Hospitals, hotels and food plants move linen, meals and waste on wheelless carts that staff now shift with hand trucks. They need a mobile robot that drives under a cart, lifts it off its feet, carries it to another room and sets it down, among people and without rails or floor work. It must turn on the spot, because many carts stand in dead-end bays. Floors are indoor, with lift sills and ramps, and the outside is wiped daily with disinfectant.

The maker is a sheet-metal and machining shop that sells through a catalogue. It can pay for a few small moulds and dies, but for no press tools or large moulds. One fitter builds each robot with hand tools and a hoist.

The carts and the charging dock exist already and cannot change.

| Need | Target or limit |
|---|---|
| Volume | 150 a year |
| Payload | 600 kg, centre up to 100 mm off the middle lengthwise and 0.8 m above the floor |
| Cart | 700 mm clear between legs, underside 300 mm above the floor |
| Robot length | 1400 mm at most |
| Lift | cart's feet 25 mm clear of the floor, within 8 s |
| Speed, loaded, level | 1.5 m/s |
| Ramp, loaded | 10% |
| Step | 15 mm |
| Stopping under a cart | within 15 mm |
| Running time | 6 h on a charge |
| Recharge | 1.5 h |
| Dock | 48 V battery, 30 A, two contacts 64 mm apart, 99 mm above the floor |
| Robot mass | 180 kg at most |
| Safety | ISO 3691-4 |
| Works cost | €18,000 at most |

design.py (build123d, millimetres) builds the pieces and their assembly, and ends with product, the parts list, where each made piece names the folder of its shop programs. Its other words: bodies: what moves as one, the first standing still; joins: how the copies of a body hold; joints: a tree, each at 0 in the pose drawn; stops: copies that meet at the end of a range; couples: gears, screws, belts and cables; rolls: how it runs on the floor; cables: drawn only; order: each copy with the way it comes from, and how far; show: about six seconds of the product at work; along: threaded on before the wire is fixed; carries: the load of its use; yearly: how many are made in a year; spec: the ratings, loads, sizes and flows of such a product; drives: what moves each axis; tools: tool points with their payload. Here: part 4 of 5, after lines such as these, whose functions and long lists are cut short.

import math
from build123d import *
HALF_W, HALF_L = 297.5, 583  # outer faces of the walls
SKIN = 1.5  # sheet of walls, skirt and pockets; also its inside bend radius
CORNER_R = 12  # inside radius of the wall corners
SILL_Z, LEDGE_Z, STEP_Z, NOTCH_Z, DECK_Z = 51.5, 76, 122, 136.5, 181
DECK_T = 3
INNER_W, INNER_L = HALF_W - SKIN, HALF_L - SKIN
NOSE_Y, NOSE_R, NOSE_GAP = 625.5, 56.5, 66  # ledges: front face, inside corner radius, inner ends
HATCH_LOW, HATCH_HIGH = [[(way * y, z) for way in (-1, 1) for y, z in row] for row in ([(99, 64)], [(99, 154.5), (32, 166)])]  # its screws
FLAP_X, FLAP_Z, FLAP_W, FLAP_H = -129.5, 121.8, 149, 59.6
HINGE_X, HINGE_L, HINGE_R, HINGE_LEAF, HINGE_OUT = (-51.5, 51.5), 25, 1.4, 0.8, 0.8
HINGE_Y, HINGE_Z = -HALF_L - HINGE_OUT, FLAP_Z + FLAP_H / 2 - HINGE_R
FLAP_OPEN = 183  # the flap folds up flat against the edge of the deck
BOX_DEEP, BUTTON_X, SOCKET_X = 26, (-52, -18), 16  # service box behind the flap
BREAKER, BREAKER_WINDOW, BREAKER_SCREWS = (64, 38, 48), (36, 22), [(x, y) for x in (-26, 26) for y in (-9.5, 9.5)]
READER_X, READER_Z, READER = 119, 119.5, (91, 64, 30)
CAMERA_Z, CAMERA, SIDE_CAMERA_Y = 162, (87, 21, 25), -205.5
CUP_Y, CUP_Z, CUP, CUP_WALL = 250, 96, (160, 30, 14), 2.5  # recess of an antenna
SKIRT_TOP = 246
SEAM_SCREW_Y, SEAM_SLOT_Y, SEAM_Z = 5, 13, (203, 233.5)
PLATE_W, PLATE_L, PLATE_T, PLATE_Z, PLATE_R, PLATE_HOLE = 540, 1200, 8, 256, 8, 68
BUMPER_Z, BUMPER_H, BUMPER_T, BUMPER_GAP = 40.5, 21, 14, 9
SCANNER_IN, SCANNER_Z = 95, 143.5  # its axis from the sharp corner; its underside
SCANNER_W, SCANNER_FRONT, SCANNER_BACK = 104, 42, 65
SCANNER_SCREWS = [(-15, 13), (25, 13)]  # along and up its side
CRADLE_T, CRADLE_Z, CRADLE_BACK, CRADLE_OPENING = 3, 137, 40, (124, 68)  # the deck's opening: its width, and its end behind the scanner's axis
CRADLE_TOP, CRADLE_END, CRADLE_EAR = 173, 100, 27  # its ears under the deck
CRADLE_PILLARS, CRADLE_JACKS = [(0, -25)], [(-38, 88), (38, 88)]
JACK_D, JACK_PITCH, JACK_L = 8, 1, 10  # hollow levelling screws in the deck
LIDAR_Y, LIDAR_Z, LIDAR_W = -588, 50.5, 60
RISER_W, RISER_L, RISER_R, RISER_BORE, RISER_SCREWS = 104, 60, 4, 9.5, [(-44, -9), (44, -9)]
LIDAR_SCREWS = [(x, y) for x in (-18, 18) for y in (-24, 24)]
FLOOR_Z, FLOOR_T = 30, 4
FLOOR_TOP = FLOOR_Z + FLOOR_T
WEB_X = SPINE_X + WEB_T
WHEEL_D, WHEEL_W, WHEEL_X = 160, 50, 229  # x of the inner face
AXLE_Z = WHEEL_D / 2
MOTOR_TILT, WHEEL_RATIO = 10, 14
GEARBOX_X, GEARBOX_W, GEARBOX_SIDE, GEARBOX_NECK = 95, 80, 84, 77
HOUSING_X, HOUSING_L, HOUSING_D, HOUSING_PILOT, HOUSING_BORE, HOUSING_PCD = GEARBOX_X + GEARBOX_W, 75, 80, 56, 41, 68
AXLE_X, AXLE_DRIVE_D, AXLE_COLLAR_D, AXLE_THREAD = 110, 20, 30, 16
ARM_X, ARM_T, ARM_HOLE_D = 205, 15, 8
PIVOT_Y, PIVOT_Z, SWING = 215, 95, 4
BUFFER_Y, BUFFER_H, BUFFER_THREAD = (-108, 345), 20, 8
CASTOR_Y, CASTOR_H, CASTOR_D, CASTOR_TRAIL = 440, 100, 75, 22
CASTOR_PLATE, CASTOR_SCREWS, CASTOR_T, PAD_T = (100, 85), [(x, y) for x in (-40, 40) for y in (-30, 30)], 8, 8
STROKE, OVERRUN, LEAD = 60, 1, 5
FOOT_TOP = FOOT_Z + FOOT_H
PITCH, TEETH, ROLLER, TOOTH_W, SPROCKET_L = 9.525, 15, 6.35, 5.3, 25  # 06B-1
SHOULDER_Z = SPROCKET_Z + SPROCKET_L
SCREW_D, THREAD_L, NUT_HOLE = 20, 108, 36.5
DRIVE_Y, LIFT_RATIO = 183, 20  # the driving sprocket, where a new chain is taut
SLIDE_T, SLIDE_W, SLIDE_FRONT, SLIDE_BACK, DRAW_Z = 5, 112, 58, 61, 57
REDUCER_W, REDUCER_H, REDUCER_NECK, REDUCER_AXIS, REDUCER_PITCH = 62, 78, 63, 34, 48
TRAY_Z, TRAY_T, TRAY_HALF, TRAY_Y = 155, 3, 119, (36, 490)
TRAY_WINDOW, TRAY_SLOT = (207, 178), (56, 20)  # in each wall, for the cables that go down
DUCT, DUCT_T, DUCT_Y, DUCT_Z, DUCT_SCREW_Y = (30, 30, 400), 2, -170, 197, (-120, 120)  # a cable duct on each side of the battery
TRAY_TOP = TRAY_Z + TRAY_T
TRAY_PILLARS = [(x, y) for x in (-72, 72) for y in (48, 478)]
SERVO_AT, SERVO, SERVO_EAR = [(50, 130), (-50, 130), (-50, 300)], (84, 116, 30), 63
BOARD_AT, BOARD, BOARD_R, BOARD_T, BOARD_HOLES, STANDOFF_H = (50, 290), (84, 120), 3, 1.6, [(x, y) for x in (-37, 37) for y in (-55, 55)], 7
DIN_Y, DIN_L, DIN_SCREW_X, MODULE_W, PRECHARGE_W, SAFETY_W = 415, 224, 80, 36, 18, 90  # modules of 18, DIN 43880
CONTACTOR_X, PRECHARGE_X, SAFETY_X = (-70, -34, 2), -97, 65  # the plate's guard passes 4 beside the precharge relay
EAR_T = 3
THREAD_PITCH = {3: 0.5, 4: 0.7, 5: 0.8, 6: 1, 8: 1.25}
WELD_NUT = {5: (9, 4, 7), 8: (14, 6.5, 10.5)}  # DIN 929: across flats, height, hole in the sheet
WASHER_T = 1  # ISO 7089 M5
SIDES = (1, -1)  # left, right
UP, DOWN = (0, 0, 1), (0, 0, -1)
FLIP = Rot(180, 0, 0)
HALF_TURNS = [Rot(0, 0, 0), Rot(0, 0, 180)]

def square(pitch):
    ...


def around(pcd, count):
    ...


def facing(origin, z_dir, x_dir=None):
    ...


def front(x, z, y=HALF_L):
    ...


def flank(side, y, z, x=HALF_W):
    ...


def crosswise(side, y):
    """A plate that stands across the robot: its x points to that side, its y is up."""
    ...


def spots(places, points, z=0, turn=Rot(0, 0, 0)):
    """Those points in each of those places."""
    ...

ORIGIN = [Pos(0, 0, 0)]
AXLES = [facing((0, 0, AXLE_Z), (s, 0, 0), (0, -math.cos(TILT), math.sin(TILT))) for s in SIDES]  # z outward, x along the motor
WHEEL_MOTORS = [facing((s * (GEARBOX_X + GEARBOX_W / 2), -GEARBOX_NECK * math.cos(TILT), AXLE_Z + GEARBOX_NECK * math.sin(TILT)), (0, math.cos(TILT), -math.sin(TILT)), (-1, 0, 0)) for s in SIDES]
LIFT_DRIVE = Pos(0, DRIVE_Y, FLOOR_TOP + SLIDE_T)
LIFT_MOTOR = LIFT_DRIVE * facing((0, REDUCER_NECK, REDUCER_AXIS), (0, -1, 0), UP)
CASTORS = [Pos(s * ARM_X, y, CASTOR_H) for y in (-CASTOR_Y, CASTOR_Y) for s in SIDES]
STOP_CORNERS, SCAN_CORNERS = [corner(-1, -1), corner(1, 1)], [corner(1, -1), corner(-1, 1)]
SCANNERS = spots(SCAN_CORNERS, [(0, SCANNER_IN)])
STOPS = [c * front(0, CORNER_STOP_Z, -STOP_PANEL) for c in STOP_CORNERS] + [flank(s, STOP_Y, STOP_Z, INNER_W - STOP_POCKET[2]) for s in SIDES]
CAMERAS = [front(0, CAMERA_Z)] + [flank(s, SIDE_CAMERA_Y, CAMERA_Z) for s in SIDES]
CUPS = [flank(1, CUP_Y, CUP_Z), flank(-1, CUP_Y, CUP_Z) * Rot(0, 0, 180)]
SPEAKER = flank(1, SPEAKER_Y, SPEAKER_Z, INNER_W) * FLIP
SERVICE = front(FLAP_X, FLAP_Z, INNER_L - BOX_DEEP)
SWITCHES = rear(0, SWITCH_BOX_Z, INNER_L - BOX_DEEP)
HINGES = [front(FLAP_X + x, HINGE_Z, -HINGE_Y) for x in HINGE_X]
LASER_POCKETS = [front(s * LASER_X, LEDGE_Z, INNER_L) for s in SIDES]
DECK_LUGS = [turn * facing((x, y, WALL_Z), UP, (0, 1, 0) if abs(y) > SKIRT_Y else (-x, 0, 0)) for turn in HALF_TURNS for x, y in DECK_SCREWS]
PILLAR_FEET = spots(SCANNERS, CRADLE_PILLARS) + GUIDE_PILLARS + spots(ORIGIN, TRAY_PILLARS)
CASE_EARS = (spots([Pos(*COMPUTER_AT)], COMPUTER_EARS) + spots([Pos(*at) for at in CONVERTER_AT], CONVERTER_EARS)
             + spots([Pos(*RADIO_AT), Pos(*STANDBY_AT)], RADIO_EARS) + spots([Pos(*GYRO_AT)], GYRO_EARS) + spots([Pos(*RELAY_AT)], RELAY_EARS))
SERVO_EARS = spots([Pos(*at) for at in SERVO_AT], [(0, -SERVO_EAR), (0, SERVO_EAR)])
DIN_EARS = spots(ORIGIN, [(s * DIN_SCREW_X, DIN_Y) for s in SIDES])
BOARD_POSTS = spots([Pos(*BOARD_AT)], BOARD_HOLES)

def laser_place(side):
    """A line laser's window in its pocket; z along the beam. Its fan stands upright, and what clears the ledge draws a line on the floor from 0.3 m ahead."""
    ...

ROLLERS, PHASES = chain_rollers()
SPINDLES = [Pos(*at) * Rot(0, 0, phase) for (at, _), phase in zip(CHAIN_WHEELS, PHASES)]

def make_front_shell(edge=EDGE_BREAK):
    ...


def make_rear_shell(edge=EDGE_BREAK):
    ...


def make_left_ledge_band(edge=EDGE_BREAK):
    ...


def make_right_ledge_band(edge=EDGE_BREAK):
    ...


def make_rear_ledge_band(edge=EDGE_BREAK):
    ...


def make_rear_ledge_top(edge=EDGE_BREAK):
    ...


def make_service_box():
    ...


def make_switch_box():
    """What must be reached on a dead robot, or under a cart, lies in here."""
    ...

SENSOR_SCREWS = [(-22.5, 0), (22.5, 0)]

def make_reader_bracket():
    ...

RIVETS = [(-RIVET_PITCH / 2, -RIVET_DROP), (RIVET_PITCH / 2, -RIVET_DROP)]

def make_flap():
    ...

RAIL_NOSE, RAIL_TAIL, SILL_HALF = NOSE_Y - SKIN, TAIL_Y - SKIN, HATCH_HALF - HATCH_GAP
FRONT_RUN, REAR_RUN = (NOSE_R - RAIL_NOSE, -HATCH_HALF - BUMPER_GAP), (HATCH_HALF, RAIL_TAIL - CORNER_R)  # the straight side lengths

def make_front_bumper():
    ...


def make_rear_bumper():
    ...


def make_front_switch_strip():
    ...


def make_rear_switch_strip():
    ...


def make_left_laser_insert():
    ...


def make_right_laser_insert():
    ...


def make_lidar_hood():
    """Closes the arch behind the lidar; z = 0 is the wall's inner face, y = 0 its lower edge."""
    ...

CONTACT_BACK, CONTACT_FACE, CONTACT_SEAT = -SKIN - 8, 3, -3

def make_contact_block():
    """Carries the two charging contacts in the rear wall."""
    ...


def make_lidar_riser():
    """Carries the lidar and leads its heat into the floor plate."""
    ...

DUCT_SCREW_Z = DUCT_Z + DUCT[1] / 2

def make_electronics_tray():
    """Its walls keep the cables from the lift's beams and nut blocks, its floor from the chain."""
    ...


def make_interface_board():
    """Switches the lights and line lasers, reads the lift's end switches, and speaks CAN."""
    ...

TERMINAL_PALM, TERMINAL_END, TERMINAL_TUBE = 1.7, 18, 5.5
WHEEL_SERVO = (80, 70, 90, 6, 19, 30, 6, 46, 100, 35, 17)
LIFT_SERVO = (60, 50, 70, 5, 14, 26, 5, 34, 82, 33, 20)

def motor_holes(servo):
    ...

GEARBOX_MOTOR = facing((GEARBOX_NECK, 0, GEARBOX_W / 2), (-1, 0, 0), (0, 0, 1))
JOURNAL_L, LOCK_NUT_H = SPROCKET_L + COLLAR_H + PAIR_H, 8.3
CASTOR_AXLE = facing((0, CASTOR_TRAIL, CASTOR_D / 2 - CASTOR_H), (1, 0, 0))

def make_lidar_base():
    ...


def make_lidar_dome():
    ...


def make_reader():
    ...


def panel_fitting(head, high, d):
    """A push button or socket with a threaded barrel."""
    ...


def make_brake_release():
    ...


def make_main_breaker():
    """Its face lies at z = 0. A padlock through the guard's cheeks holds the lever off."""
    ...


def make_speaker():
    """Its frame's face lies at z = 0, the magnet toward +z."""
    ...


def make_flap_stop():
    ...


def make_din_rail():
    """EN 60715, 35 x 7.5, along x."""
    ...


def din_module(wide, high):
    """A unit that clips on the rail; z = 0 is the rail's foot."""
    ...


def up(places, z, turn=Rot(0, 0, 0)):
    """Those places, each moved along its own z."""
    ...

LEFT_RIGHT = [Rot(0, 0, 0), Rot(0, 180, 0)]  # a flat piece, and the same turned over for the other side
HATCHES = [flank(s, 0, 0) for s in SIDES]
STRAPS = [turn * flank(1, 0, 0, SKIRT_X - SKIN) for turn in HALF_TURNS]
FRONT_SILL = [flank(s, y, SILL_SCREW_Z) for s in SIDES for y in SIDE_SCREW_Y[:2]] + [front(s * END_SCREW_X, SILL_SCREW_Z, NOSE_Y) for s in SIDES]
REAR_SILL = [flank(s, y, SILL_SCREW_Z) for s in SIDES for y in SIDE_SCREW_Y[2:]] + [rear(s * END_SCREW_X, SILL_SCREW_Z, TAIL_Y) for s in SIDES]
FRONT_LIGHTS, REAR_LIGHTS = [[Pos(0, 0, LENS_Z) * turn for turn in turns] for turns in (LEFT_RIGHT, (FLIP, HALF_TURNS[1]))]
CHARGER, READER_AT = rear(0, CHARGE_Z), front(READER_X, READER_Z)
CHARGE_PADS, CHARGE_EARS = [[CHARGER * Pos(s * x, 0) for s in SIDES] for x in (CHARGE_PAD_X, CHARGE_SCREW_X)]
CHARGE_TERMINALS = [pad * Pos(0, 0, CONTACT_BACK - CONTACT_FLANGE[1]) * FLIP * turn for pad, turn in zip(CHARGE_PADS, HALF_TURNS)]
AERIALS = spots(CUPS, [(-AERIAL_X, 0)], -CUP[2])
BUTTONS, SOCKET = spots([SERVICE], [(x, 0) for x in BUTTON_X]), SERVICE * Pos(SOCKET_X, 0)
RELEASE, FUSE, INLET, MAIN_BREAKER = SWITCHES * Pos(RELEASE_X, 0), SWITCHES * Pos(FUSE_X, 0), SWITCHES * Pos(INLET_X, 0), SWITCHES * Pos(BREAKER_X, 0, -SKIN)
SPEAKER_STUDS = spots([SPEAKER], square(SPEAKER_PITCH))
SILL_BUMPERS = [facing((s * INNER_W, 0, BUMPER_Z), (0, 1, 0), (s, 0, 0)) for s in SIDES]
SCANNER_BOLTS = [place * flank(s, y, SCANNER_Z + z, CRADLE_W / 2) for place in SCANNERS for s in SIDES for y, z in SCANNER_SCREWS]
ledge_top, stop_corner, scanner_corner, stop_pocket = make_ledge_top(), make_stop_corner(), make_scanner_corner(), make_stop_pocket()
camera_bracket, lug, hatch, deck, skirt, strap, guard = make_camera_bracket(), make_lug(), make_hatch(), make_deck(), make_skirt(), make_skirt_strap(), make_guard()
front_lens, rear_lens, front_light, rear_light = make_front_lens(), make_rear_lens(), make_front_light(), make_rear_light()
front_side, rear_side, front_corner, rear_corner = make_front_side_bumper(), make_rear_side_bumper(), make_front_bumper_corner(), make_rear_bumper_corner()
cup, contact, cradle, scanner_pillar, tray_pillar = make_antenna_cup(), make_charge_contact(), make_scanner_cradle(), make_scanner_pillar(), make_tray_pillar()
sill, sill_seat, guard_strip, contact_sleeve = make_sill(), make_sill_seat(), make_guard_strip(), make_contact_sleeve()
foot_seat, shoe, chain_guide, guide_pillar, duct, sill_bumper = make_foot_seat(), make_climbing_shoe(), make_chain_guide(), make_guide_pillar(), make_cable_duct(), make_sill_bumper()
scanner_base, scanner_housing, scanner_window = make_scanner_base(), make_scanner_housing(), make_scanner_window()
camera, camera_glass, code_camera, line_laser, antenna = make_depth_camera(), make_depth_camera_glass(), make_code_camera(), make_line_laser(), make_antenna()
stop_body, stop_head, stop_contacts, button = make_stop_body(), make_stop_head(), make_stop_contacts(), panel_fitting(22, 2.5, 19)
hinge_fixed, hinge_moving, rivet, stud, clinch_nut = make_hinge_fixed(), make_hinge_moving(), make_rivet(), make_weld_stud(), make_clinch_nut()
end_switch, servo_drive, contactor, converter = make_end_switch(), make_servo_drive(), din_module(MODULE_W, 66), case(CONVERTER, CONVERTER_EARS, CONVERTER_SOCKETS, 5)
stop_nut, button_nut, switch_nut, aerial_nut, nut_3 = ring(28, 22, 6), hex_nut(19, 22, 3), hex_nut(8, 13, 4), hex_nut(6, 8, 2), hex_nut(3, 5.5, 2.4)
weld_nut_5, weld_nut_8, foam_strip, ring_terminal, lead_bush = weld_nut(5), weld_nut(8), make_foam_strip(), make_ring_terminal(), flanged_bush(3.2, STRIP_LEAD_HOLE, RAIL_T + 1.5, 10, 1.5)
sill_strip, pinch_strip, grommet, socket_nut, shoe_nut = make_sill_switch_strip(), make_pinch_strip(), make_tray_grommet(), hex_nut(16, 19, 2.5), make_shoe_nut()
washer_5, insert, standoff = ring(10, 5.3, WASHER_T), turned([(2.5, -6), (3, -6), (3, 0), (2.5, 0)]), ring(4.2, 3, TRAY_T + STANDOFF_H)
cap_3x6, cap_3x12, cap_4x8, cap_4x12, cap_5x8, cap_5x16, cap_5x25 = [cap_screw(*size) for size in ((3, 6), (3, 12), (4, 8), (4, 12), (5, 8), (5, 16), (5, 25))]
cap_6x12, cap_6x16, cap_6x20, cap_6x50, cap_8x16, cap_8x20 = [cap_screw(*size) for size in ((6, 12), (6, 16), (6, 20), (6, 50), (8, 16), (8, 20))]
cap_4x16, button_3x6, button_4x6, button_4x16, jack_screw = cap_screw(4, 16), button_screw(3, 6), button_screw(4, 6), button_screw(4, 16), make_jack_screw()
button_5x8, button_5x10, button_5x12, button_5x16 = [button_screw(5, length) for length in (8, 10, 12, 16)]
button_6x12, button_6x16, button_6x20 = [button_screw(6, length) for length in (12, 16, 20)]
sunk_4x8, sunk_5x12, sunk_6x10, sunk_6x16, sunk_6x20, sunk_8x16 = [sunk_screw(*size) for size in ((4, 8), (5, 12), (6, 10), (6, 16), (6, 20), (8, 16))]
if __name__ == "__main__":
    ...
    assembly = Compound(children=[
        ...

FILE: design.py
        *[Pos(s * (WEB_X + DUCT[0] / 2), 0, DUCT_Z) * crosswise(s, DUCT_Y) * duct for s in SIDES],  # Cable duct
        *[flank(s, DUCT_Y + y, DUCT_SCREW_Z, WEB_X + DUCT_T) * button_4x6 for s in SIDES for y in DUCT_SCREW_Y],  # Duct screw, thread lock
        *[place * cap_4x8 for place in up(CASE_EARS, FLOOR_TOP + EAR_T)],  # Case screw, thread lock
        *[place * tray_pillar for place in spots(ORIGIN, TRAY_PILLARS, FLOOR_TOP)],  # Tray pillar
        *[place * sunk_6x16 for place in up(PILLAR_FEET, FLOOR_Z, FLIP)],  # Pillar screw
        Pos(0, 0, TRAY_Z) * make_electronics_tray(),  # Electronics tray-1
        *[place * button_6x12 for place in spots(ORIGIN, TRAY_PILLARS, TRAY_TOP)],  # Tray screw, thread lock
        *[flank(s, *TRAY_WINDOW, TRAY_HALF) * FLIP * grommet for s in SIDES],  # Tray grommet
        *[place * clinch_nut for place in up(SERVO_EARS + DIN_EARS, TRAY_Z, FLIP) + spots(SCANNERS, CRADLE_JACKS, CRADLE_TOP - CRADLE_T, FLIP)],  # Clinch nut
        *[place * standoff for place in up(BOARD_POSTS, TRAY_Z)],  # Standoff
        *[place * servo_drive for place in spots(ORIGIN, SERVO_AT, TRAY_TOP)],  # Servo drive
        *[place * cap_4x8 for place in up(SERVO_EARS, TRAY_TOP + EAR_T) + up(DIN_EARS, TRAY_TOP + 1)],  # Tray unit screw
        Pos(*BOARD_AT, TRAY_TOP + STANDOFF_H) * make_interface_board(),  # Interface board-1
        *[place * cap_3x6 for place in up(BOARD_POSTS, TRAY_TOP + STANDOFF_H + BOARD_T)],  # Board screw
        Pos(0, DIN_Y, TRAY_TOP) * make_din_rail(),  # DIN rail-1
        Pos(PRECHARGE_X, DIN_Y, TRAY_TOP) * din_module(PRECHARGE_W, 66),  # Precharge relay-1
        *[Pos(x, DIN_Y, TRAY_TOP) * contactor for x in CONTACTOR_X],  # Contactor
        Pos(SAFETY_X, DIN_Y, TRAY_TOP) * din_module(SAFETY_W, 80),  # Safety controller-1
        Pos(0, LIDAR_Y, FLOOR_TOP) * make_lidar_riser(),  # Lidar riser-1
        *[place * washer_5 for place in spots([Pos(0, LIDAR_Y)], RISER_SCREWS, LIDAR_Z)],  # Riser washer
        *[place * cap_5x25 for place in spots([Pos(0, LIDAR_Y)], RISER_SCREWS, LIDAR_Z + WASHER_T)],  # Riser screw
        Pos(0, LIDAR_Y, LIDAR_Z) * make_lidar_base(),  # Lidar base-1
        Pos(0, LIDAR_Y, LIDAR_Z) * make_lidar_dome(),  # Lidar window-1
        *[place * cap_3x12 for place in spots([Pos(0, LIDAR_Y)], LIDAR_SCREWS, FLOOR_TOP + RISER_BORE, FLIP)],  # Lidar screw

        Pos(0, 0, 0) * make_front_shell(),  # Front shell-1
        Pos(0, 0, 0) * make_rear_shell(),  # Rear shell-1
        Pos(0, 0, 0) * make_left_ledge_band(),  # Left ledge band-1
        Pos(0, 0, 0) * make_right_ledge_band(),  # Right ledge band-1
        *[Pos(0, 0, LEDGE_Z - SKIN / 2) * turn * ledge_top for turn in LEFT_RIGHT],  # Ledge top
        Pos(0, 0, 0) * make_rear_ledge_band(),  # Rear ledge band-1
        Pos(0, 0, LEDGE_Z) * make_rear_ledge_top(),  # Rear ledge top-1
        *[place * stop_corner for place in STOP_CORNERS],  # Stop corner
        *[place * scanner_corner for place in SCAN_CORNERS],  # Scanner corner
        *[place * stop_pocket for place in STOPS[2:]],  # Stop pocket
        SERVICE * make_service_box(),  # Service box-1
        SWITCHES * make_switch_box(),  # Switch box-1
        *[place * camera_bracket for place in CAMERAS],  # Camera bracket
        READER_AT * make_reader_bracket(),  # Reader bracket-1
        *[place * button_5x8 for place in FRONT_SILL + REAR_SILL],  # Shell screw, thread lock
        *[place * hatch for place in HATCHES],  # Hatch
        *[place * button_5x8 for place in spots(HATCHES, HATCH_HIGH)],  # Hatch screw, thread lock
        *[place * button_5x16 for place in spots(HATCHES, HATCH_LOW)],  # Sill screw, thread lock
        *[place * lug for place in DECK_LUGS],  # Lug
        *[place * deck for place in up(HALF_TURNS, DECK_Z)],  # Deck
        *[place * skirt for place in up(HALF_TURNS, DECK_Z)],  # Skirt
        *[place * strap for place in STRAPS],  # Skirt strap
        *[place * sunk_4x8 for place in up(DECK_LUGS, DECK_T)],  # Deck screw
        *[place * button_5x8 for place in spots(STRAPS, [(SEAM_SCREW_Y, z) for z in SEAM_Z], SKIN)],  # Skirt screw

        front(FLAP_X, FLAP_Z) * make_flap(),  # Flap-1
        *[place * hinge_fixed for place in HINGES],  # Hinge fixed leaf
        *[place * hinge_moving for place in HINGES],  # Hinge moving leaf
        *[place * rivet for place in spots(HINGES, RIVETS, HALF_L + HINGE_Y)],  # Hinge rivet
        SERVICE * Pos(BUTTON_X[0], -FLAP_H / 2, BOX_DEEP) * make_flap_stop(),  # Flap buffer-1
        BUTTONS[0] * button,  # Power button-1
        BUTTONS[1] * button,  # Reset button-1
        SOCKET * panel_fitting(20, 4, 16),  # Service socket-1
        MAIN_BREAKER * make_main_breaker(),  # Main breaker-1
        *[place * button_3x6 for place in spots([MAIN_BREAKER], BREAKER_SCREWS, SKIN)],  # Breaker screw
        FUSE * panel_fitting(20, 10, 16),  # Converter fuse-1
        RELEASE * make_brake_release(),  # Brake release-1
        INLET * panel_fitting(24, 10, 19),  # Charging socket-1
        *[place * button_nut for place in up([*BUTTONS, RELEASE, INLET], -SKIN, FLIP)],  # Button nut
        *[place * socket_nut for place in up([SOCKET, FUSE], -SKIN, FLIP)],  # Socket nut
        *[place * stop_body for place in STOPS],  # Emergency stop body
        *[place * stop_head for place in STOPS],  # Emergency stop button
        *[place * stop_nut for place in up(STOPS, -SKIN, FLIP)],  # Emergency stop nut
        *[place * stop_contacts for place in STOPS],  # Emergency stop contacts
        *[place * camera for place in CAMERAS],  # Depth camera
        *[place * camera_glass for place in CAMERAS],  # Depth camera window
        READER_AT * make_reader(),  # Tag reader-1
        *[place * cap_4x8 for place in spots(CAMERAS, SENSOR_SCREWS, -CAMERA[2] - SKIN, FLIP) + spots([READER_AT], SENSOR_SCREWS, -READER[2] - SKIN, FLIP)],  # Sensor screw, thread lock
        LASER_POCKETS[0] * make_left_laser_insert(),  # Left laser insert-1
        LASER_POCKETS[1] * make_right_laser_insert(),  # Right laser insert-1
        *[place * laser_place(s) * line_laser for place, s in zip(LASER_POCKETS, SIDES)],  # Line laser
        front(0, SILL_Z, INNER_L) * make_lidar_hood(),  # Lidar hood-1
        SPEAKER * make_speaker(),  # Speaker-1
        *[place * stud for place in SPEAKER_STUDS],  # Weld stud
        *[place * nut_3 for place in up(SPEAKER_STUDS, 2)],  # Speaker nut
        *[place * front_lens for place in FRONT_LIGHTS],  # Front lens
        *[place * front_light for place in FRONT_LIGHTS],  # Front light
        *[place * rear_lens for place in REAR_LIGHTS],  # Rear lens
        *[place * rear_light for place in REAR_LIGHTS],  # Rear light
        *[place * cup for place in CUPS],  # Antenna cup
        *[place * antenna for place in AERIALS],  # Antenna
        *[place * aerial_nut for place in up(AERIALS, -CUP_WALL, FLIP)],  # Antenna nut
        CHARGER * make_contact_block(),  # Contact block-1
        *[place * contact for place in up(CHARGE_PADS, CONTACT_SEAT)],  # Charge contact
        *[place * contact_sleeve for place in up(CHARGE_PADS, CONTACT_BACK)],  # Contact sleeve
        *[place * ring_terminal for place in CHARGE_TERMINALS],  # Ring terminal
        *[place * cap_6x16 for place in up(CHARGE_TERMINALS, TERMINAL_PALM)],  # Contact screw
        *[place * insert for place in up(CHARGE_EARS, -SKIN)],  # Block insert
        *[place * button_5x8 for place in CHARGE_EARS],  # Block screw

        *[place * scanner_pillar for place in spots(SCANNERS, CRADLE_PILLARS, FLOOR_TOP)],  # Scanner pillar
        *[place * cradle for place in up(SCANNERS, CRADLE_Z)],  # Scanner cradle
        *[place * button_4x16 for place in spots(SCANNERS, CRADLE_JACKS, CRADLE_TOP + JACK_L)],  # Cradle screw, thread lock
        *[place * jack_screw for place in spots(SCANNERS, CRADLE_JACKS, CRADLE_TOP)],  # Jack screw, thread lock
        *[place * scanner_base for place in up(SCANNERS, SCANNER_Z)],  # Scanner base
        *[place * scanner_housing for place in up(SCANNERS, SCANNER_Z)],  # Safety scanner
        *[place * scanner_window for place in up(SCANNERS, SCANNER_Z)],  # Scanner window
        *[place * button_5x10 for place in SCANNER_BOLTS],  # Scanner screw, thread lock

        Pos(0, 0, BUMPER_Z) * make_front_switch_strip(),  # Front switch strip-1
        Pos(0, 0, BUMPER_Z) * make_rear_switch_strip(),  # Rear switch strip-1
        *[place * sill_strip for place in SILL_BUMPERS],  # Sill switch strip
        *[place * sill_bumper for place in SILL_BUMPERS],  # Sill bumper
        *[place * pinch_strip for place in up(HALF_TURNS, SKIRT_TOP)],  # Pinch strip
        facing((0, -RAIL_NOSE, BUMPER_Z), (1, 0, 0), (0, -1, 0)) * make_front_bumper(),  # Front bumper-1
        facing((0, RAIL_TAIL, BUMPER_Z), (1, 0, 0), (0, 1, 0)) * make_rear_bumper(),  # Rear bumper-1
        *[facing((s * INNER_W, sum(FRONT_RUN) / 2, BUMPER_Z), (0, 1, 0), (s, 0, 0)) * front_side for s in SIDES],  # Front side bumper
        *[facing((s * INNER_W, sum(REAR_RUN) / 2, BUMPER_Z), (0, 1, 0), (s, 0, 0)) * rear_side for s in SIDES],  # Rear side bumper
        *[facing((s * (INNER_W - NOSE_R), FRONT_RUN[0], BUMPER_Z), UP, (s, -1, 0)) * front_corner for s in SIDES],  # Front bumper corner
        *[facing((s * (INNER_W - CORNER_R), REAR_RUN[1], BUMPER_Z), UP, (s, 1, 0)) * rear_corner for s in SIDES],  # Rear bumper corner
    ])


# ================================================================ pieces
STAINLESS, BRUSHED, ALLOY, BLACK = "stainless steel 304", "brushed stainless steel", "aluminium 6061-T6", "black plastic"
BRIGHT = {"material": STAINLESS, "finish": "stainless steel"}  # the screws that show


def made(material, finish, *names):
    return {name: {"folder": name.lower().replace(" ", "_"), "material": material, "finish": finish} for name in names}


def standard(size, *names, **more):
    return {name: {"bought": size, **more} for name in names}


def unit(what, material, finish, grams, threads=()):
    return {"bought": what, "material": material, "finish": finish, "grams": grams, **({"threads": list(threads)} if threads else {})}


def thread(d, place, start, end, pitch=None, male=False):
    """A thread along the z of that place."""
    ends = [list((place * Pos(0, 0, z)).position) for z in (start, end)]
    return {"male": male, "d": d, "pitch": pitch or THREAD_PITCH[d], "from": ends[0], "to": ends[1]}


def threads(d, points, start, end, place=ORIGIN[0]):
    return [thread(d, at, start, end) for at in spots([place], points)]


def fine(d, pitch, start, end, male=False):
    return [thread(d, ORIGIN[0], start, end, pitch, male)]


WHEEL_MOTOR = "servo motor 48 V 1000 W, 3.2 N m at 3000 rpm, 80 mm flange, with brake 3.2 N m and safety encoder"
LIFT_SERVO_MOTOR = "servo motor 48 V 400 W, 1.3 N m at 3000 rpm, 60 mm flange, with brake 1.3 N m and multi-turn encoder"
WHEEL_GEARBOX = f"right-angle hypoid gearbox {WHEEL_RATIO}:1, hollow shaft {AXLE_DRIVE_D} mm, 100 N m"
LIFT_GEARBOX = f"right-angle hypoid gearbox {LIFT_RATIO}:1, output shaft 15 mm, 40 N m"
BALL_SCREW = f"ball screw and nut {SCREW_D} x {LEAD}, DIN 69051 B with three circuits, thread {THREAD_L} long, 11 kN, with wipers"
CASTOR = f"twin-wheel swivel castor {CASTOR_D} mm, plate 100 x 85, polyurethane, 300 kg, drilled for a foot guard"
LIFT_BALL_BEARING = "angular contact ball bearing 7202, 15 x 35 x 11, sealed"
SCANNER = "safety laser scanner 24 V 7 W, 275 degrees"
LIDAR = "3D lidar 12 V 6.5 W, 360 degrees"
DEPTH_CAMERA = "stereo depth camera, USB 5 V 2 W"
STOP = "emergency stop button 22 mm, 38 mm head, twist release, 2 NC"
HINGE = f"friction hinge {HINGE_L} mm, 0.1 N m, stainless"

PIECES = {
    **made(STAINLESS, "stainless steel", "Floor plate", "Spine", "Cross member", "Rear cross member", "Foot seat", "Rib", "Pivot lug", "Castor bridge", "Side rail", "Front rail", "Rear rail", "Switch post", "Sill", "Sill seat",
           "Keeper", "Bearing cap", "End washer", "Stop washer", "Gearmotor slide", "Lift beam", "Guard strip", "Lug", "Battery retainer", "Camera gantry", "Camera bracket", "Reader bracket", "Skirt strap"),
    **made(STAINLESS, BRUSHED, "Front shell", "Rear shell", "Left ledge band", "Right ledge band", "Ledge top", "Rear ledge band", "Rear ledge top", "Stop corner", "Scanner corner", "Stop pocket", "Service box", "Switch box",
           "Hatch", "Flap", "Deck", "Skirt", "Guard"),
    **made("structural steel S355", "zinc steel", "Rocker arm", "Pivot tube", "Castor pad"),
    **made("hardened shaft steel", "steel", "Pivot pin", "Guide post"),
    **made("alloy steel 42CrMo4", "blackened steel", "Axle"),
    **made("steel C45", "blackened steel", "Wheel hub", "Wheel washer", "Bearing collar", "Stop sleeve"),
    **made(ALLOY, "aluminium", "Bearing housing", "Bearing spacer", "Lift foot", "Nut block", "Tray pillar", "Scanner pillar", "Guide pillar", "Lidar riser"),
    **made("aluminium 6063-T6", "aluminium", "Cable duct"),
    **made("acetal (POM)", BLACK, "Climbing shoe", "Chain guide"),
    **made(ALLOY, "black paint", "Lift plate"),
    **made("aluminium 5052-H32", "aluminium", "Electronics tray"),
    **made("aluminium 5052-H32", "black paint", "Scanner cradle"),
    **made("copper", "nickel", "Charge contact"),
    **made("brass C360", "nickel", "Contact sleeve"),
    **made("TPU", "#2b2b2b plastic", "Tyre"),
    **made("rubber NBR", "black rubber", "Mat"),
    **made("rubber EPDM", "black rubber", "Front bumper", "Rear bumper", "Front side bumper", "Rear side bumper", "Sill bumper", "Front bumper corner", "Rear bumper corner"),
    **made("PC", "white plastic", "Front lens", "Rear lens"),
    **made("PC", "clear", "Camera window"),
    **made("PA12", BLACK, "Antenna cup", "Left laser insert", "Right laser insert", "Lidar hood", "Contact block"),
    **made("FR4", "green plastic", "Interface board"),

    "Wheel motor stator": unit(WHEEL_MOTOR, "aluminium", "black paint", 2000),
    "Wheel motor rotor": unit(WHEEL_MOTOR, "steel", "steel", 900),
    "Wheel brake": unit(WHEEL_MOTOR, "steel", "black paint", 600),
    "Wheel encoder": unit(WHEEL_MOTOR, "PA6", BLACK, 80),
    "Wheel gearbox": unit(WHEEL_GEARBOX, "aluminium", "grey paint", 1700, threads(6, around(HOUSING_PCD, 6), GEARBOX_W, GEARBOX_W - 18) + threads(6, motor_holes(WHEEL_SERVO), 0, 15, GEARBOX_MOTOR)),
    "Wheel gearbox output": unit(WHEEL_GEARBOX, "steel", "steel", 520),
    "Wheel gearbox input": unit(WHEEL_GEARBOX, "steel", "steel", 130),
    "Lift motor stator": unit(LIFT_SERVO_MOTOR, "aluminium", "black paint", 900),
    "Lift motor rotor": unit(LIFT_SERVO_MOTOR, "steel", "steel", 380),
    "Lift brake": unit(LIFT_SERVO_MOTOR, "steel", "black paint", 350),
    "Lift encoder": unit(LIFT_SERVO_MOTOR, "PA6", BLACK, 70),
    "Lift gearbox": unit(LIFT_GEARBOX, "aluminium", "grey paint", 1000, threads(5, square(REDUCER_PITCH), 0, 12) + threads(5, motor_holes(LIFT_SERVO), 0, 15, LIFT_DRIVE.inverse() * LIFT_MOTOR)),
    "Lift gearbox output": unit(LIFT_GEARBOX, "steel", "steel", 330, threads(6, [(0, 0)], SHOULDER_Z - FLOOR_TOP - SLIDE_T - 0.5, SHOULDER_Z - FLOOR_TOP - SLIDE_T - 13)),
    "Lift gearbox input": unit(LIFT_GEARBOX, "steel", "steel", 80),
    "Ball screw": unit(BALL_SCREW, "steel", "steel", 330, fine(15, 1, -JOURNAL_L - LOCK_NUT_H - 3, 1.5 - JOURNAL_L, True)),
    "Ball nut": unit(BALL_SCREW, "steel", "steel", 290),
    "Lock nut": unit("self-locking bearing nut GUK M15x1, with nylon ring", "steel", "zinc steel", 14, fine(15, 1, 0, -LOCK_NUT_H)),
    "Lift bearing outer ring": unit(LIFT_BALL_BEARING, "bearing steel", "steel", 30),
    "Lift bearing inner ring": unit(LIFT_BALL_BEARING, "bearing steel", "steel", 15),
    "Sprocket": unit(f"sprocket 06B-1, {TEETH} teeth, bore 15 with keyway", "steel C45", "blackened steel", 150),
    "Chain": unit(f"roller chain 06B-1, {len(ROLLERS)} links, with connecting link", "steel", "blackened steel", 930),
    "Guide bush": unit("sintered bronze flange bush ISO 2795, 20/26 x 20", "sintered bronze SINT-A50, oil-soaked", "bronze", 34),
    "Pivot bush": unit("wrapped PTFE flange bush ISO 3547, 20/23 x 16.5", "mild steel strip with sintered bronze and PTFE lining", "tin-plated steel", 16),
    "Housing circlip": {**unit("bore circlip DIN 472 47 x 1.75, groove 49.5 x 1.85", "spring steel", "blackened steel", 6.5), "flexible": True},
    "Axle circlip": {**unit("shaft circlip DIN 471 25 x 1.2, groove 23.9 x 1.3", "spring steel", "blackened steel", 1.8), "flexible": True},
    "Shaft seal": unit("rotary shaft seal 30 x 47 x 7, type A, nbr", "rubber NBR", "black rubber", 14),
    "Drive key": unit("shaft key DIN 6885 form A, 6 x 6 x 32", "steel C45", "steel", 9),
    "Hub key": unit("shaft key DIN 6885 form A, 8 x 7 x 20", "steel C45", "steel", 8),
    "Sprocket key": unit("shaft key DIN 6885 form A, 5 x 5 x 20", "steel C45", "steel", 4),
    "Rocker buffer": unit("rubber bump stop 20 x 20, tapped M6", "rubber NR", "black rubber", 12, fine(6, 1, 0, BUFFER_THREAD)),
    "Castor plate": unit(CASTOR, "steel", "zinc steel", 500),
    "Castor fork": unit(CASTOR, "steel", "zinc steel", 580),
    "Castor wheel": unit(CASTOR, "polyurethane on aluminium", "#2b2b2b plastic", 420),

    "Battery": unit("battery LiFePO4 48 V 30 Ah with BMS protection, on-off input, 100 A fuse and thermistor", "steel case", "dark blue paint", 14000),
    "Battery plug": unit("battery plug, 2 poles, keyed, 60 V 120 A", "PC", "red plastic", 60),
    "Main breaker": unit("panel DC circuit breaker and main switch, 2 poles, 80 V 63 A, with padlock guard", "PA6", BLACK, 240, threads(3, BREAKER_SCREWS, 0, -7)),
    "Converter fuse": unit("panel fuse holder 16 mm, with fuse 6.3 x 32, 6.3 A, 125 V DC", "PA6", BLACK, 25, fine(16, 1, 0, -12, True)),
    "Charging socket": unit("touch-safe panel socket 19 mm, 2 poles, 60 V 10 A, with cap and a fuse in its lead", "brass", "nickel", 35, fine(19, 1, 0, -14, True)),
    "Brake release": unit("selector switch 19 mm, 2 positions, 3 poles, 24 V 3 A", "stainless steel", "stainless steel", 30, fine(19, 1, 0, -14, True)),
    "Standby battery": unit("standby battery LiFePO4 24 V 1.5 Ah with its own charger, BMS protection, fuse and thermistor", "aluminium", "dark blue paint", 550),
    "Brake relay": unit("safe brake relay 24 V, 2 channels, for 3 brakes of 1 A, with zener quenching and a release input for 2 of them", "PA6", "yellow plastic", 160),
    "Precharge relay": unit("precharge relay 60 V 10 A with resistor 10 ohm 50 W, coil 24 V 1 W", "PA6", "dark grey plastic", 130),
    "Contactor": unit("DC contactor 60 V 100 A with mirror contact, coil 24 V 2 W with suppressor", "PA6", "dark grey plastic", 220),
    "Safety controller": unit("safety controller 24 V 8 W, 2 channels, 36 inputs, 12 outputs, with speed monitor for two sin/cos encoders", "PC", "yellow plastic", 480),
    "DIN rail": unit(f"top-hat rail EN 60715, 35 x 7.5, {DIN_L} long", "steel", "zinc steel", 72),
    "Servo drive": unit("servo drive 48 V, 30 A, 60 A peak, with 24 V logic supply, CANopen, safe torque off on 2 channels", "aluminium", "black paint", 380),
    "Computer": unit("fanless computer 12 V 35 W, with CAN, USB, Ethernet and audio amplifier", "aluminium", "dark grey paint", 1200),
    "24 V converter": unit("DC-DC converter 48 V to 24 V 200 W, fused", "aluminium", "aluminium", 320),
    "12 V converter": unit("DC-DC converter 48 V to 12 V 120 W, fused", "aluminium", "aluminium", 300),
    "Radio": unit("Wi-Fi client 12 V 4 W, two external antennas", "aluminium", "dark grey paint", 180),
    "Antenna": unit("hinged blade antenna 2.4 and 5 GHz, panel mount", "ABS", BLACK, 20, fine(6, 0.75, 0, -10, True)),
    "Antenna nut": unit("thin panel nut M6x0.75, hexagon 8, 2 thick, brass", "brass", "nickel", 0.5, fine(6, 0.75, 0, 2)),
    "Inertial unit": unit("inertial sensor, USB 5 V 0.3 W", "aluminium", "orange paint", 30),
    "Code camera": unit("code-reading camera with lens and ring light, USB 5 V 3 W", "aluminium", "black paint", 90),
    "Depth camera": unit(DEPTH_CAMERA, "aluminium", "aluminium", 68, threads(4, SENSOR_SCREWS, -CAMERA[2], 8 - CAMERA[2])),
    "Depth camera window": unit(DEPTH_CAMERA, "glass", "#08080a plastic", 6),
    "Tag reader": unit("RFID reader 12 V 2 W", "PBT", "#c9cacc plastic", 190, threads(4, SENSOR_SCREWS, -READER[2], 8 - READER[2])),
    "Line laser": unit("line laser module 5 V 0.2 W, class 1, fan of 90 degrees", "aluminium", "dark grey paint", 12),
    "Lidar base": unit(LIDAR, "aluminium", "aluminium", 190, threads(3, LIDAR_SCREWS, 0, 7)),
    "Lidar window": unit(LIDAR, "PC", "#1b1e42 plastic", 75),
    "Scanner base": unit(SCANNER, "aluminium", "#d8b800 paint", 150),
    "Safety scanner": unit(SCANNER, "aluminium", "#161616 paint", 700, [thread(5, flank(s, y, z, SCANNER_W / 2), 0, -9) for s in SIDES for y, z in SCANNER_SCREWS]),
    "Scanner window": unit(SCANNER, "PC", "#0c0c0c plastic", 100),
    "Jack screw, thread lock": unit("hollow adjusting screw M8x1 x 10, bore 4.5, slotted", "stainless steel", "stainless steel", 2.6, fine(JACK_D, JACK_PITCH, JACK_L, 0, True)),
    "End switch": unit("inductive limit switch M8, 24 V, 4 mm on all metals", "stainless steel", "stainless steel", 15, fine(8, 1, 0, -27, True)),
    "Emergency stop body": unit(STOP, "PA6", "#d8b800 plastic", 14, fine(22, 1.5, -0.5, -13, True)),
    "Emergency stop button": unit(STOP, "PA6", "#c40f0f plastic", 14),
    "Emergency stop nut": unit(STOP, "PA6", "grey plastic", 4, fine(22, 1.5, 0, 6)),
    "Emergency stop contacts": unit(STOP, "PA6", "grey plastic", 28),
    "Power button": unit("latching push switch 19 mm, 2 poles, 24 V 3 A", "stainless steel", "stainless steel", 22, fine(19, 1, 0, -14, True)),
    "Reset button": unit("push button 19 mm, 24 V 3 A", "stainless steel", "blue paint", 22, fine(19, 1, 0, -14, True)),
    "Button nut": unit("thin panel nut M19x1, hexagon 22, 3 thick, brass", "brass", "nickel", 3.8, fine(19, 1, 0, 3)),
    "Service socket": unit("Ethernet panel socket M12, X-coded", "brass", "nickel", 25, fine(16, 1, 0, -12, True)),
    "Socket nut": unit("thin panel nut M16x1, hexagon 19, 2.5 thick, brass", "brass", "nickel", 2.5, fine(16, 1, 0, 2.5)),
    "Speaker": unit("speaker 40 mm, 8 ohm 3 W, splash-proof", "steel", BLACK, 35),
    "Front light": unit("flexible LED strip 24 V 2 W, potted", "polyurethane", "white plastic", 10),
    "Rear light": unit("flexible LED strip 24 V 1 W, potted", "polyurethane", "white plastic", 5),
    "Front switch strip": unit("safety switch strip 24 V, 8k2 end resistor, 1.5 m", "TPE", "grey plastic", 55),
    "Rear switch strip": unit("safety switch strip 24 V, 8k2 end resistor, 1.5 m", "TPE", "grey plastic", 55),
    "Sill switch strip": unit("safety switch strip 24 V, 8k2 end resistor, 0.2 m, with plug", "TPE", "grey plastic", 8),
    "Pinch strip": unit("self-adhesive anti-pinch switch edge 24 V, 7 x 6 on a leg, 8k2 end resistor, 1.5 m", "TPE", "black rubber", 100),
    "Hinge fixed leaf": unit(HINGE, STAINLESS, "stainless steel", 2.5),
    "Hinge moving leaf": unit(HINGE, STAINLESS, "stainless steel", 2),
    "Flap buffer": unit("self-adhesive rubber buffer 12 x 12 x 6", "rubber", "black rubber", 1),
    "Foam strip": unit("self-adhesive foam strip 150 x 8 x 3, EPDM", "foam", "black rubber", 0.6),
    "Tray grommet": {**unit("rubber grommet for a 56 x 20 slot, 3 mm panel", "rubber", "black rubber", 3), "flexible": True},
    "Lead bush": unit("push-in rubber cable bush for a 6.5 mm hole", "rubber", "black rubber", 0.3),
    "Ring terminal": unit("bare ring terminal 6 mm2, M6", "copper, tinned", "tin", 2.1),
    "Beam nut": unit("hexagon weld nut DIN 929 M5, stainless", STAINLESS, "stainless steel", 1.7, fine(5, 0.8, -0.7, WELD_NUT[5][1])),
    "Bridge nut": unit("hexagon weld nut DIN 929 M8, stainless", STAINLESS, "stainless steel", 6, fine(8, 1.25, -0.7, WELD_NUT[8][1])),
    "Weld stud": unit("weld stud M3 x 8, ISO 13918 PT, stainless", STAINLESS, "stainless steel", 0.5, fine(3, 0.5, 2, 8, True)),

    # Screws whose name says so are bought with a locking patch; the others get liquid thread lock, but for those of the charge contacts.
    **standard("BEARING 6005", "Wheel bearing outer ring", "Wheel bearing inner ring"),
    **standard("ISO4762 M3x6", "Code camera screw", "Board screw"),
    **standard("ISO4762 M3x12", "Lidar screw"),
    **standard("ISO4762 M4x8", "Gantry screw, thread lock", "Case screw, thread lock", "Tray unit screw", "Sensor screw, thread lock"),
    **standard("ISO4762 M4x12", "Cap screw"),
    **standard("ISO4762 M4x16", "Guide screw, thread lock"),
    **standard("ISO4762 M5x8", "Retainer screw, thread lock"),
    **standard("ISO4762 M5x16", "Lift motor screw"),
    **standard("ISO4762 M5x25", "Riser screw"),
    **standard("ISO4762 M6x12", "Beam screw, thread lock"),
    **standard("ISO4762 M6x16", "Contact screw"),
    **standard("ISO4762 M6x20", "Wheel motor screw"),
    **standard("ISO4762 M6x50", "Gearbox screw", "Shoe screw"),
    **standard("ISO4762 M8x12", "Flag screw, thread lock"),
    **standard("ISO4762 M8x16", "Rear castor screw"),
    **standard("ISO4762 M8x20", "Front castor screw, thread lock"),
    **standard("ISO4017 M5x35", "Draw screw"),
    **standard("ISO7380 M3x6", "Breaker screw", **BRIGHT),
    **standard("ISO7380 M4x6", "Duct screw, thread lock"),
    **standard("ISO7380 M4x16", "Cradle screw, thread lock", **BRIGHT),
    **standard("ISO7380 M5x8", "Shell screw, thread lock", "Hatch screw, thread lock", "Skirt screw", "Block screw", **BRIGHT),

    **standard("ISO7380 M5x10", "Keeper screw, thread lock", "Scanner screw, thread lock", "Guard screw"),
    **standard("ISO7380 M5x12", "Slide screw", "Plate screw"),
    **standard("ISO7380 M5x16", "Sill screw, thread lock", **BRIGHT),
    **standard("ISO7380 M6x12", "End screw, thread lock", "Tray screw, thread lock"),
    **standard("ISO7380 M6x16", "Stop screw, thread lock"),
    **standard("ISO7380 M6x20", "Ball nut screw"),
    **standard("ISO10642 M4x8", "Deck screw", **BRIGHT),
    **standard("ISO10642 M5x12", "Lift gearbox screw"),
    **standard("ISO10642 M6x10", "Buffer screw"),
    **standard("ISO10642 M6x16", "Post screw", "Pillar screw"),
    **standard("ISO10642 M6x20", "Foot screw"),
    **standard("ISO10642 M8x16", "Wheel screw, thread lock"),
    **standard("ISO7089 M5", "Slide washer", "Draw washer", "Riser washer"),
    **standard("ISO4032 M3", "Speaker nut"),
    **standard("ISO7040 M6", "Shoe nut"),
    **standard("ISO4035 M8x1", "End switch nut"),
    **standard("CLINCH M4", "Clinch nut"),
    **standard("STANDOFF M3x10", "Standoff"),
    **standard("INSERT M5x6", "Block insert"),
    **standard("RIVET 2x2.3", "Hinge rivet"),
}


# ================================================================ bodies and joins
def run(name, last, first=1):
    """The copies of that piece from first to last."""
    return [f"{name}-{n}" for n in range(first, last + 1)]


def of(k, *names, each=1):
    """The copies of those pieces that belong to unit k (0, 1, ...), which has so many of each."""
    return [copy for name in names for copy in run(name, (k + 1) * each, k * each + 1)]


def joined(how, base, copies):
    return [[copy, base, how] for copy in copies]


HANDS = ("left", "right")
CASTOR_NAMES = [f"{end} {hand} castor" for end in ("front", "rear") for hand in HANDS]
SCREW_NAMES = [f"{where} screw" for where in ("front left", "rear left", "rear right", "front right")]
SHELLS = ("Front shell-1", "Rear shell-1")
BANDS = ("Left ledge band-1", "Right ledge band-1")
LASER_INSERTS = ("Left laser insert-1", "Right laser insert-1")
CROSS_MEMBERS = ("Cross member-1", "Rear cross member-1")
MOTOR_PARTS = ("motor stator", "motor rotor", "brake", "encoder")

BODIES = {"chassis": ["Floor plate-1"]}
for k, hand in enumerate(HANDS):
    BODIES[f"{hand} rocker"] = (of(k, "Rocker arm", "Pivot tube", "Castor pad", "Bearing housing", "Bearing spacer", "Housing circlip", "Shaft seal", "Wheel gearbox", "Wheel motor stator", "Wheel brake", "Wheel encoder")
                                + of(k + 2, "Castor plate") + of(k, "Pivot bush", "Wheel bearing outer ring", each=2) + of(k, "Rear castor screw", "Wheel motor screw", each=4) + of(k, "Gearbox screw", each=6))
    BODIES[f"{hand} wheel"] = of(k, "Axle", "Axle circlip", "Drive key", "Hub key", "Wheel hub", "Tyre", "Wheel washer", "Wheel screw, thread lock", "Wheel gearbox output") + of(k, "Wheel bearing inner ring", each=2)
    BODIES[f"{hand} rotor"] = of(k, "Wheel motor rotor", "Wheel gearbox input")
for k, name in enumerate(CASTOR_NAMES):
    BODIES[name], BODIES[f"{name} wheel"] = of(k, "Castor fork") + of(k, "Climbing shoe", "Shoe screw", "Shoe nut", each=2), of(k, "Castor wheel")
for k, name in enumerate(SCREW_NAMES):
    BODIES[name] = of(k, "Ball screw", "Lock nut", "Bearing collar", "Sprocket", "Sprocket key") + of(k, "Lift bearing inner ring", each=2)
BODIES["lift drive"] = ["Lift gearbox output-1", "End washer-1", "End screw, thread lock-1"] + of(4, "Sprocket", "Sprocket key")
BODIES["lift rotor"] = ["Lift motor rotor-1", "Lift gearbox input-1"]
BODIES["lift"] = (["Lift plate-1", "Mat-1", "Camera window-1", "Flag screw, thread lock-1"] + run("Nut block", 4) + run("Ball nut", 4) + run("Guide bush", 4) + run("Ball nut screw", 24) + run("Lift beam", 2) + run("Beam screw, thread lock", 16)
                  + run("Beam nut", 16) + run("Plate screw", 16) + run("Guard", 2) + run("Guard strip", 6) + run("Guard screw", 12))
BODIES["flap"] = ["Flap-1"] + run("Hinge moving leaf", 2) + run("Hinge rivet", 4)

# Frame, rockers, shells, decks and guard are TIG welded; hinge leaves and weld nuts are resistance welded, studs are set by capacitor discharge.
JOINS = joined("weld", "Floor plate-1", run("Spine", 2) + [*CROSS_MEMBERS, "Front rail-1", "Rear rail-1"] + run("Foot seat", 4) + run("Rib", 4) + run("Pivot lug", 4) + run("Castor bridge", 2) + run("Side rail", 2) + run("Sill seat", 4))
for member in CROSS_MEMBERS:
    JOINS += joined("weld", member, run("Spine", 2) + run("Pivot lug", 4))
JOINS += joined("weld", SHELLS[1], ["Rear ledge band-1", "Rear ledge top-1", "Switch box-1"]) + joined("weld", "Rear ledge band-1", ["Rear ledge top-1"])
JOINS += joined("weld", "Castor bridge-2", ["Switch post-1"]) + joined("weld", "Guard-1", ["Guard-2"])
JOINS += joined("weld", SHELLS[0], [*BANDS, "Service box-1", "Reader bracket-1"] + run("Ledge top", 2) + run("Stop pocket", 2) + run("Camera bracket", 3) + run("Weld stud", 4))
JOINS += joined("weld", "Service box-1", run("Hinge fixed leaf", 2)) + joined("glue", "Service box-1", ["Flap buffer-1"])
JOINS += joined("glue", SHELLS[0], [*LASER_INSERTS, "Lidar hood-1"]) + joined("glue", SHELLS[1], run("Antenna cup", 2)) + joined("glue", "Rear ledge band-1", run("Rear light", 2))
JOINS += joined("glue", "Lift plate-1", ["Mat-1", "Camera window-1"])  # the mat lies on peelable tape, and is rolled back to reach the plate's screws
JOINS += joined("press", "Contact block-1", run("Block insert", 2))  # knurled, and melted in
JOINS += joined("press", "Battery-1", ["Battery plug-1"])  # it is plugged in and latches
JOINS += joined("press", "Electronics tray-1", run("Clinch nut", 8) + run("Standoff", 4)) + joined("press", "Side rail-1", run("Lead bush", 2))
JOINS += joined("snap", "DIN rail-1", ["Precharge relay-1", "Safety controller-1"] + run("Contactor", 3))
for end in ("Front", "Rear"):
    JOINS += joined("glue", f"{end} rail-1", [f"{end} switch strip-1", f"{end} bumper-1"] + run(f"{end} bumper corner", 2))
for k in range(2):
    JOINS += joined("weld", SHELLS[k], of(k, "Stop corner", "Scanner corner") + of(k, "Lug", each=6))
    JOINS += joined("weld", f"Guard-{k + 1}", of(k, "Guard strip", each=3)) + joined("weld", f"Skirt-{k + 1}", of(k, "Deck", "Skirt strap"))
    JOINS += joined("weld", f"Lift beam-{k + 1}", of(k, "Beam nut", each=8)) + joined("weld", f"Castor bridge-{k + 1}", of(k, "Bridge nut", each=4))
    JOINS += joined("glue", f"Battery retainer-{k + 1}", of(k, "Foam strip"))
    JOINS += joined("weld", BANDS[k], of(k, "Ledge top")) + joined("glue", BANDS[k], of(k, "Front light")) + joined("glue", LASER_INSERTS[k], of(k, "Line laser"))
    JOINS += [[*of(k, f"{end} lens", f"{end} light"), "glue"] for end in ("Front", "Rear")]
    JOINS += joined("glue", f"Side rail-{k + 1}", of(k, "Front side bumper", "Rear side bumper"))
    JOINS += joined("glue", f"Sill-{k + 1}", of(k, "Sill bumper", "Sill switch strip")) + joined("press", f"Sill-{k + 1}", of(k + 2, "Lead bush"))
    JOINS += joined("glue", f"Skirt-{k + 1}", of(k, "Pinch strip")) + joined("press", f"Scanner cradle-{k + 1}", of(k + 4, "Clinch nut", each=2))
    JOINS += joined("weld", f"Spine-{k + 1}", of(k, "Castor bridge") + of(k, "Rib", each=2))
    JOINS += joined("weld", f"Rocker arm-{k + 1}", of(k, "Pivot tube", "Castor pad")) + joined("press", f"Pivot tube-{k + 1}", of(k, "Pivot bush", each=2))
    JOINS += joined("press", f"Bearing housing-{k + 1}", of(k, "Shaft seal"))
    JOINS += joined("press", f"Axle-{k + 1}", of(k, "Wheel bearing inner ring", each=2)) + joined("overmould", f"Wheel hub-{k + 1}", of(k, "Tyre"))
for k in range(4):
    JOINS += joined("press", f"Nut block-{k + 1}", of(k, "Guide bush"))

# ================================================================ axes
FORWARD, ACROSS = [0, -1, 0], [1, 0, 0]


def hinge(name, on, place, **more):
    """A hinge about the z of that place, which moves the body of the same name."""
    return {"name": name, "type": "hinge", "on": on, "moves": name, "at": list(place.position), "axis": list(Plane(place).z_dir), **more}


JOINTS = [{"name": "lift", "type": "slide", "on": "chassis", "moves": "lift", "at": [0, 0, PLATE_Z], "axis": list(UP), "range": [0, STROKE]},
          *[hinge(name, "chassis", place * Pos(0, 0, FOOT_TOP)) for name, place in zip(SCREW_NAMES, SPINDLES)],
          hinge("lift drive", "chassis", LIFT_DRIVE), hinge("lift rotor", "chassis", LIFT_MOTOR),
          hinge("flap", "chassis", facing((FLAP_X, HINGE_Y, HINGE_Z), (-1, 0, 0)), range=[0, FLAP_OPEN], holds_by=["Hinge fixed leaf-1", "Hinge moving leaf-1"])]
COUPLES = [{"follows": SCREW_NAMES[0], "drive": "lift", "ratio": -360 / LEAD, "between": ["Ball screw-1", "Ball nut-1"], "unit": True},
           {"follows": "lift drive", "drive": SCREW_NAMES[0], "between": ["Sprocket-5", "Sprocket-1"], "belt": "Chain-1", "crossed": True},
           *[{"follows": SCREW_NAMES[k], "drive": SCREW_NAMES[0], "between": [f"Sprocket-{k + 1}", "Sprocket-1"], "belt": "Chain-1"} for k in (1, 2, 3)],
           {"follows": "lift rotor", "drive": "lift drive", "ratio": LIFT_RATIO, "between": ["Lift gearbox input-1", "Lift gearbox output-1"], "unit": True}]
STOPS_AT = [{"joint": "flap", "at": 0, "between": ["Flap-1", "Flap buffer-1"]}, {"joint": "flap", "at": FLAP_OPEN, "between": ["Flap-1", "Deck-1"]}]
# The lift's drive holds its motor to 6 A, which gives the peak force; past the end switches, sleeves and washers on the guide posts stop the plate.
DRIVES = [{"joint": "lift", "by": ["Lift motor stator-1", "Lift motor rotor-1"], "rated": 8000, "peak": 12000, "speed": 12, "brake": True}]
for k, (hand, s) in enumerate(zip(HANDS, SIDES)):
    rocker = f"{hand} rocker"
    JOINTS += [hinge(rocker, "chassis", facing((s * ARM_X, PIVOT_Y, PIVOT_Z), ACROSS), range=[-SWING, SWING], holds_by="load"),  # the floor sets it
               hinge(f"{hand} wheel", rocker, facing((s * (WHEEL_X + WHEEL_W / 2), 0, AXLE_Z), ACROSS)), hinge(f"{hand} rotor", rocker, WHEEL_MOTORS[k])]
    COUPLES += [{"follows": f"{hand} rotor", "drive": f"{hand} wheel", "ratio": s * WHEEL_RATIO, "between": of(k, "Wheel gearbox input", "Wheel gearbox output"), "unit": True}]
    STOPS_AT += [{"joint": rocker, "at": at, "between": [f"Rocker arm-{k + 1}", buffer]} for at, buffer in zip((SWING, -SWING), of(k, "Rocker buffer", each=2))]
    DRIVES += [{"joint": f"{hand} wheel", "by": of(k, "Wheel motor stator", "Wheel motor rotor"), "rated": 40, "peak": 55, "speed": 1285, "brake": True}]  # held to 36 A, so that a load behind the middle doesn't lift the front
for name, on, place in zip(CASTOR_NAMES, ("chassis", "chassis", "left rocker", "right rocker"), CASTORS):
    JOINTS += [hinge(name, on, place * Pos(0, 0, -CASTOR_T)), hinge(f"{name} wheel", name, place * CASTOR_AXLE)]


# ================================================================ order of assembly
def put(copies, way=UP, travel=60, **more):
    return {"put": [copies] if isinstance(copies, str) else copies, "from": list(way), "travel": travel, **more}


def group(name, first, steps, way=UP, travel=60):
    """Built aside on its first piece, then put in as one."""
    return [{"group": name, "steps": [{"put": [first] if isinstance(first, str) else first}, *steps]}, put(f"@{name}", way, travel)]


def way_of(place, sign=1):
    return [round(sign * v, 4) for v in Plane(place).z_dir]


def castor_steps(k, travel):
    """A castor gets its shoes on the bench."""
    left, right = of(k, "Climbing shoe", each=2)
    return group(CASTOR_NAMES[k], of(k, "Castor plate", "Castor fork", "Castor wheel"), [
        put(left, ACROSS, 40), put(right, (-1, 0, 0), 40), put(of(k, "Shoe screw", each=2), ACROSS, 80), put(of(k, "Shoe nut", each=2), (-1, 0, 0), 30)], DOWN, travel)


def frame_steps():
    steps = [{"put": ["Floor plate-1"]}, put(run("Foot seat", 4)), put(list(CROSS_MEMBERS)), put(run("Spine", 2), UP, 110), put(run("Rib", 4)), put(run("Pivot lug", 4), UP, 110),
             put(run("Side rail", 2)), put(run("Sill seat", 4)), put(["Front rail-1", "Rear rail-1"])]
    for k in range(2):
        steps += group(f"bridge {k + 1}", of(k, "Castor bridge"), [put(of(k, "Bridge nut", each=4))], UP, 110)
    steps += [put("Switch post-1"), put(run("End switch nut", 2), UP, 20), put(run("End switch", 2), FORWARD, 40), put(run("End switch nut", 4, 3), FORWARD, 25),
              put(run("Rocker buffer", 4)), put(run("Buffer screw", 4), DOWN, 25), put(run("Lead bush", 2), (-1, 0, 0), 20)]
    return steps + castor_steps(0, 110) + castor_steps(1, 110) + [put(run("Front castor screw, thread lock", 8), DOWN, 90)]


def rocker_steps(k):
    out, inward, tail = (SIDES[k], 0, 0), (-SIDES[k], 0, 0), way_of(WHEEL_MOTORS[k], -1)
    inner, outer = [[f"Wheel bearing {ring} ring-{2 * k + n}" for ring in ("outer", "inner")] for n in (1, 2)]
    bushes = of(k, "Pivot bush", each=2)
    shaft = group(f"{HANDS[k]} axle", of(k, "Axle"), [
        put(outer, inward, 140), put(of(k, "Bearing spacer"), inward, 130), put(inner, inward, 90), put(of(k, "Axle circlip"), inward, 80), put(of(k, "Drive key"), Plane(AXLES[k]).x_dir, 20)], out, 150)
    hub_unit = group(f"{HANDS[k]} axle unit", of(k, "Bearing housing"), [
        *shaft, put(of(k, "Housing circlip"), out), put(of(k, "Shaft seal"), out), put(of(k, "Hub key"), Plane(AXLES[k]).x_dir, 20)], inward, 90)
    return group(f"{HANDS[k]} rocker", of(k, "Rocker arm"), [
        put(of(k, "Pivot tube"), out), put(of(k, "Castor pad"), DOWN, 20), put(bushes[0], inward), put(bushes[1], out),
        *castor_steps(k + 2, 20), put(of(k, "Rear castor screw", each=4), DOWN, 90), *hub_unit,
        put(of(k, "Wheel gearbox", "Wheel gearbox output", "Wheel gearbox input"), inward, 80), put(of(k, "Gearbox screw", each=6), out),
        put(of(k, *[f"Wheel {part}" for part in MOTOR_PARTS]), tail), put(of(k, "Wheel motor screw", each=4), tail, 140)], UP, 200) + [
        put(of(k, "Pivot pin"), out, 145), {"put": of(k, "Keeper"), "path": [[0, 0, -5], [15 * SIDES[k], 0, 0], [0, 0, 120]]}, put(of(k, "Keeper screw, thread lock", each=2), out)]
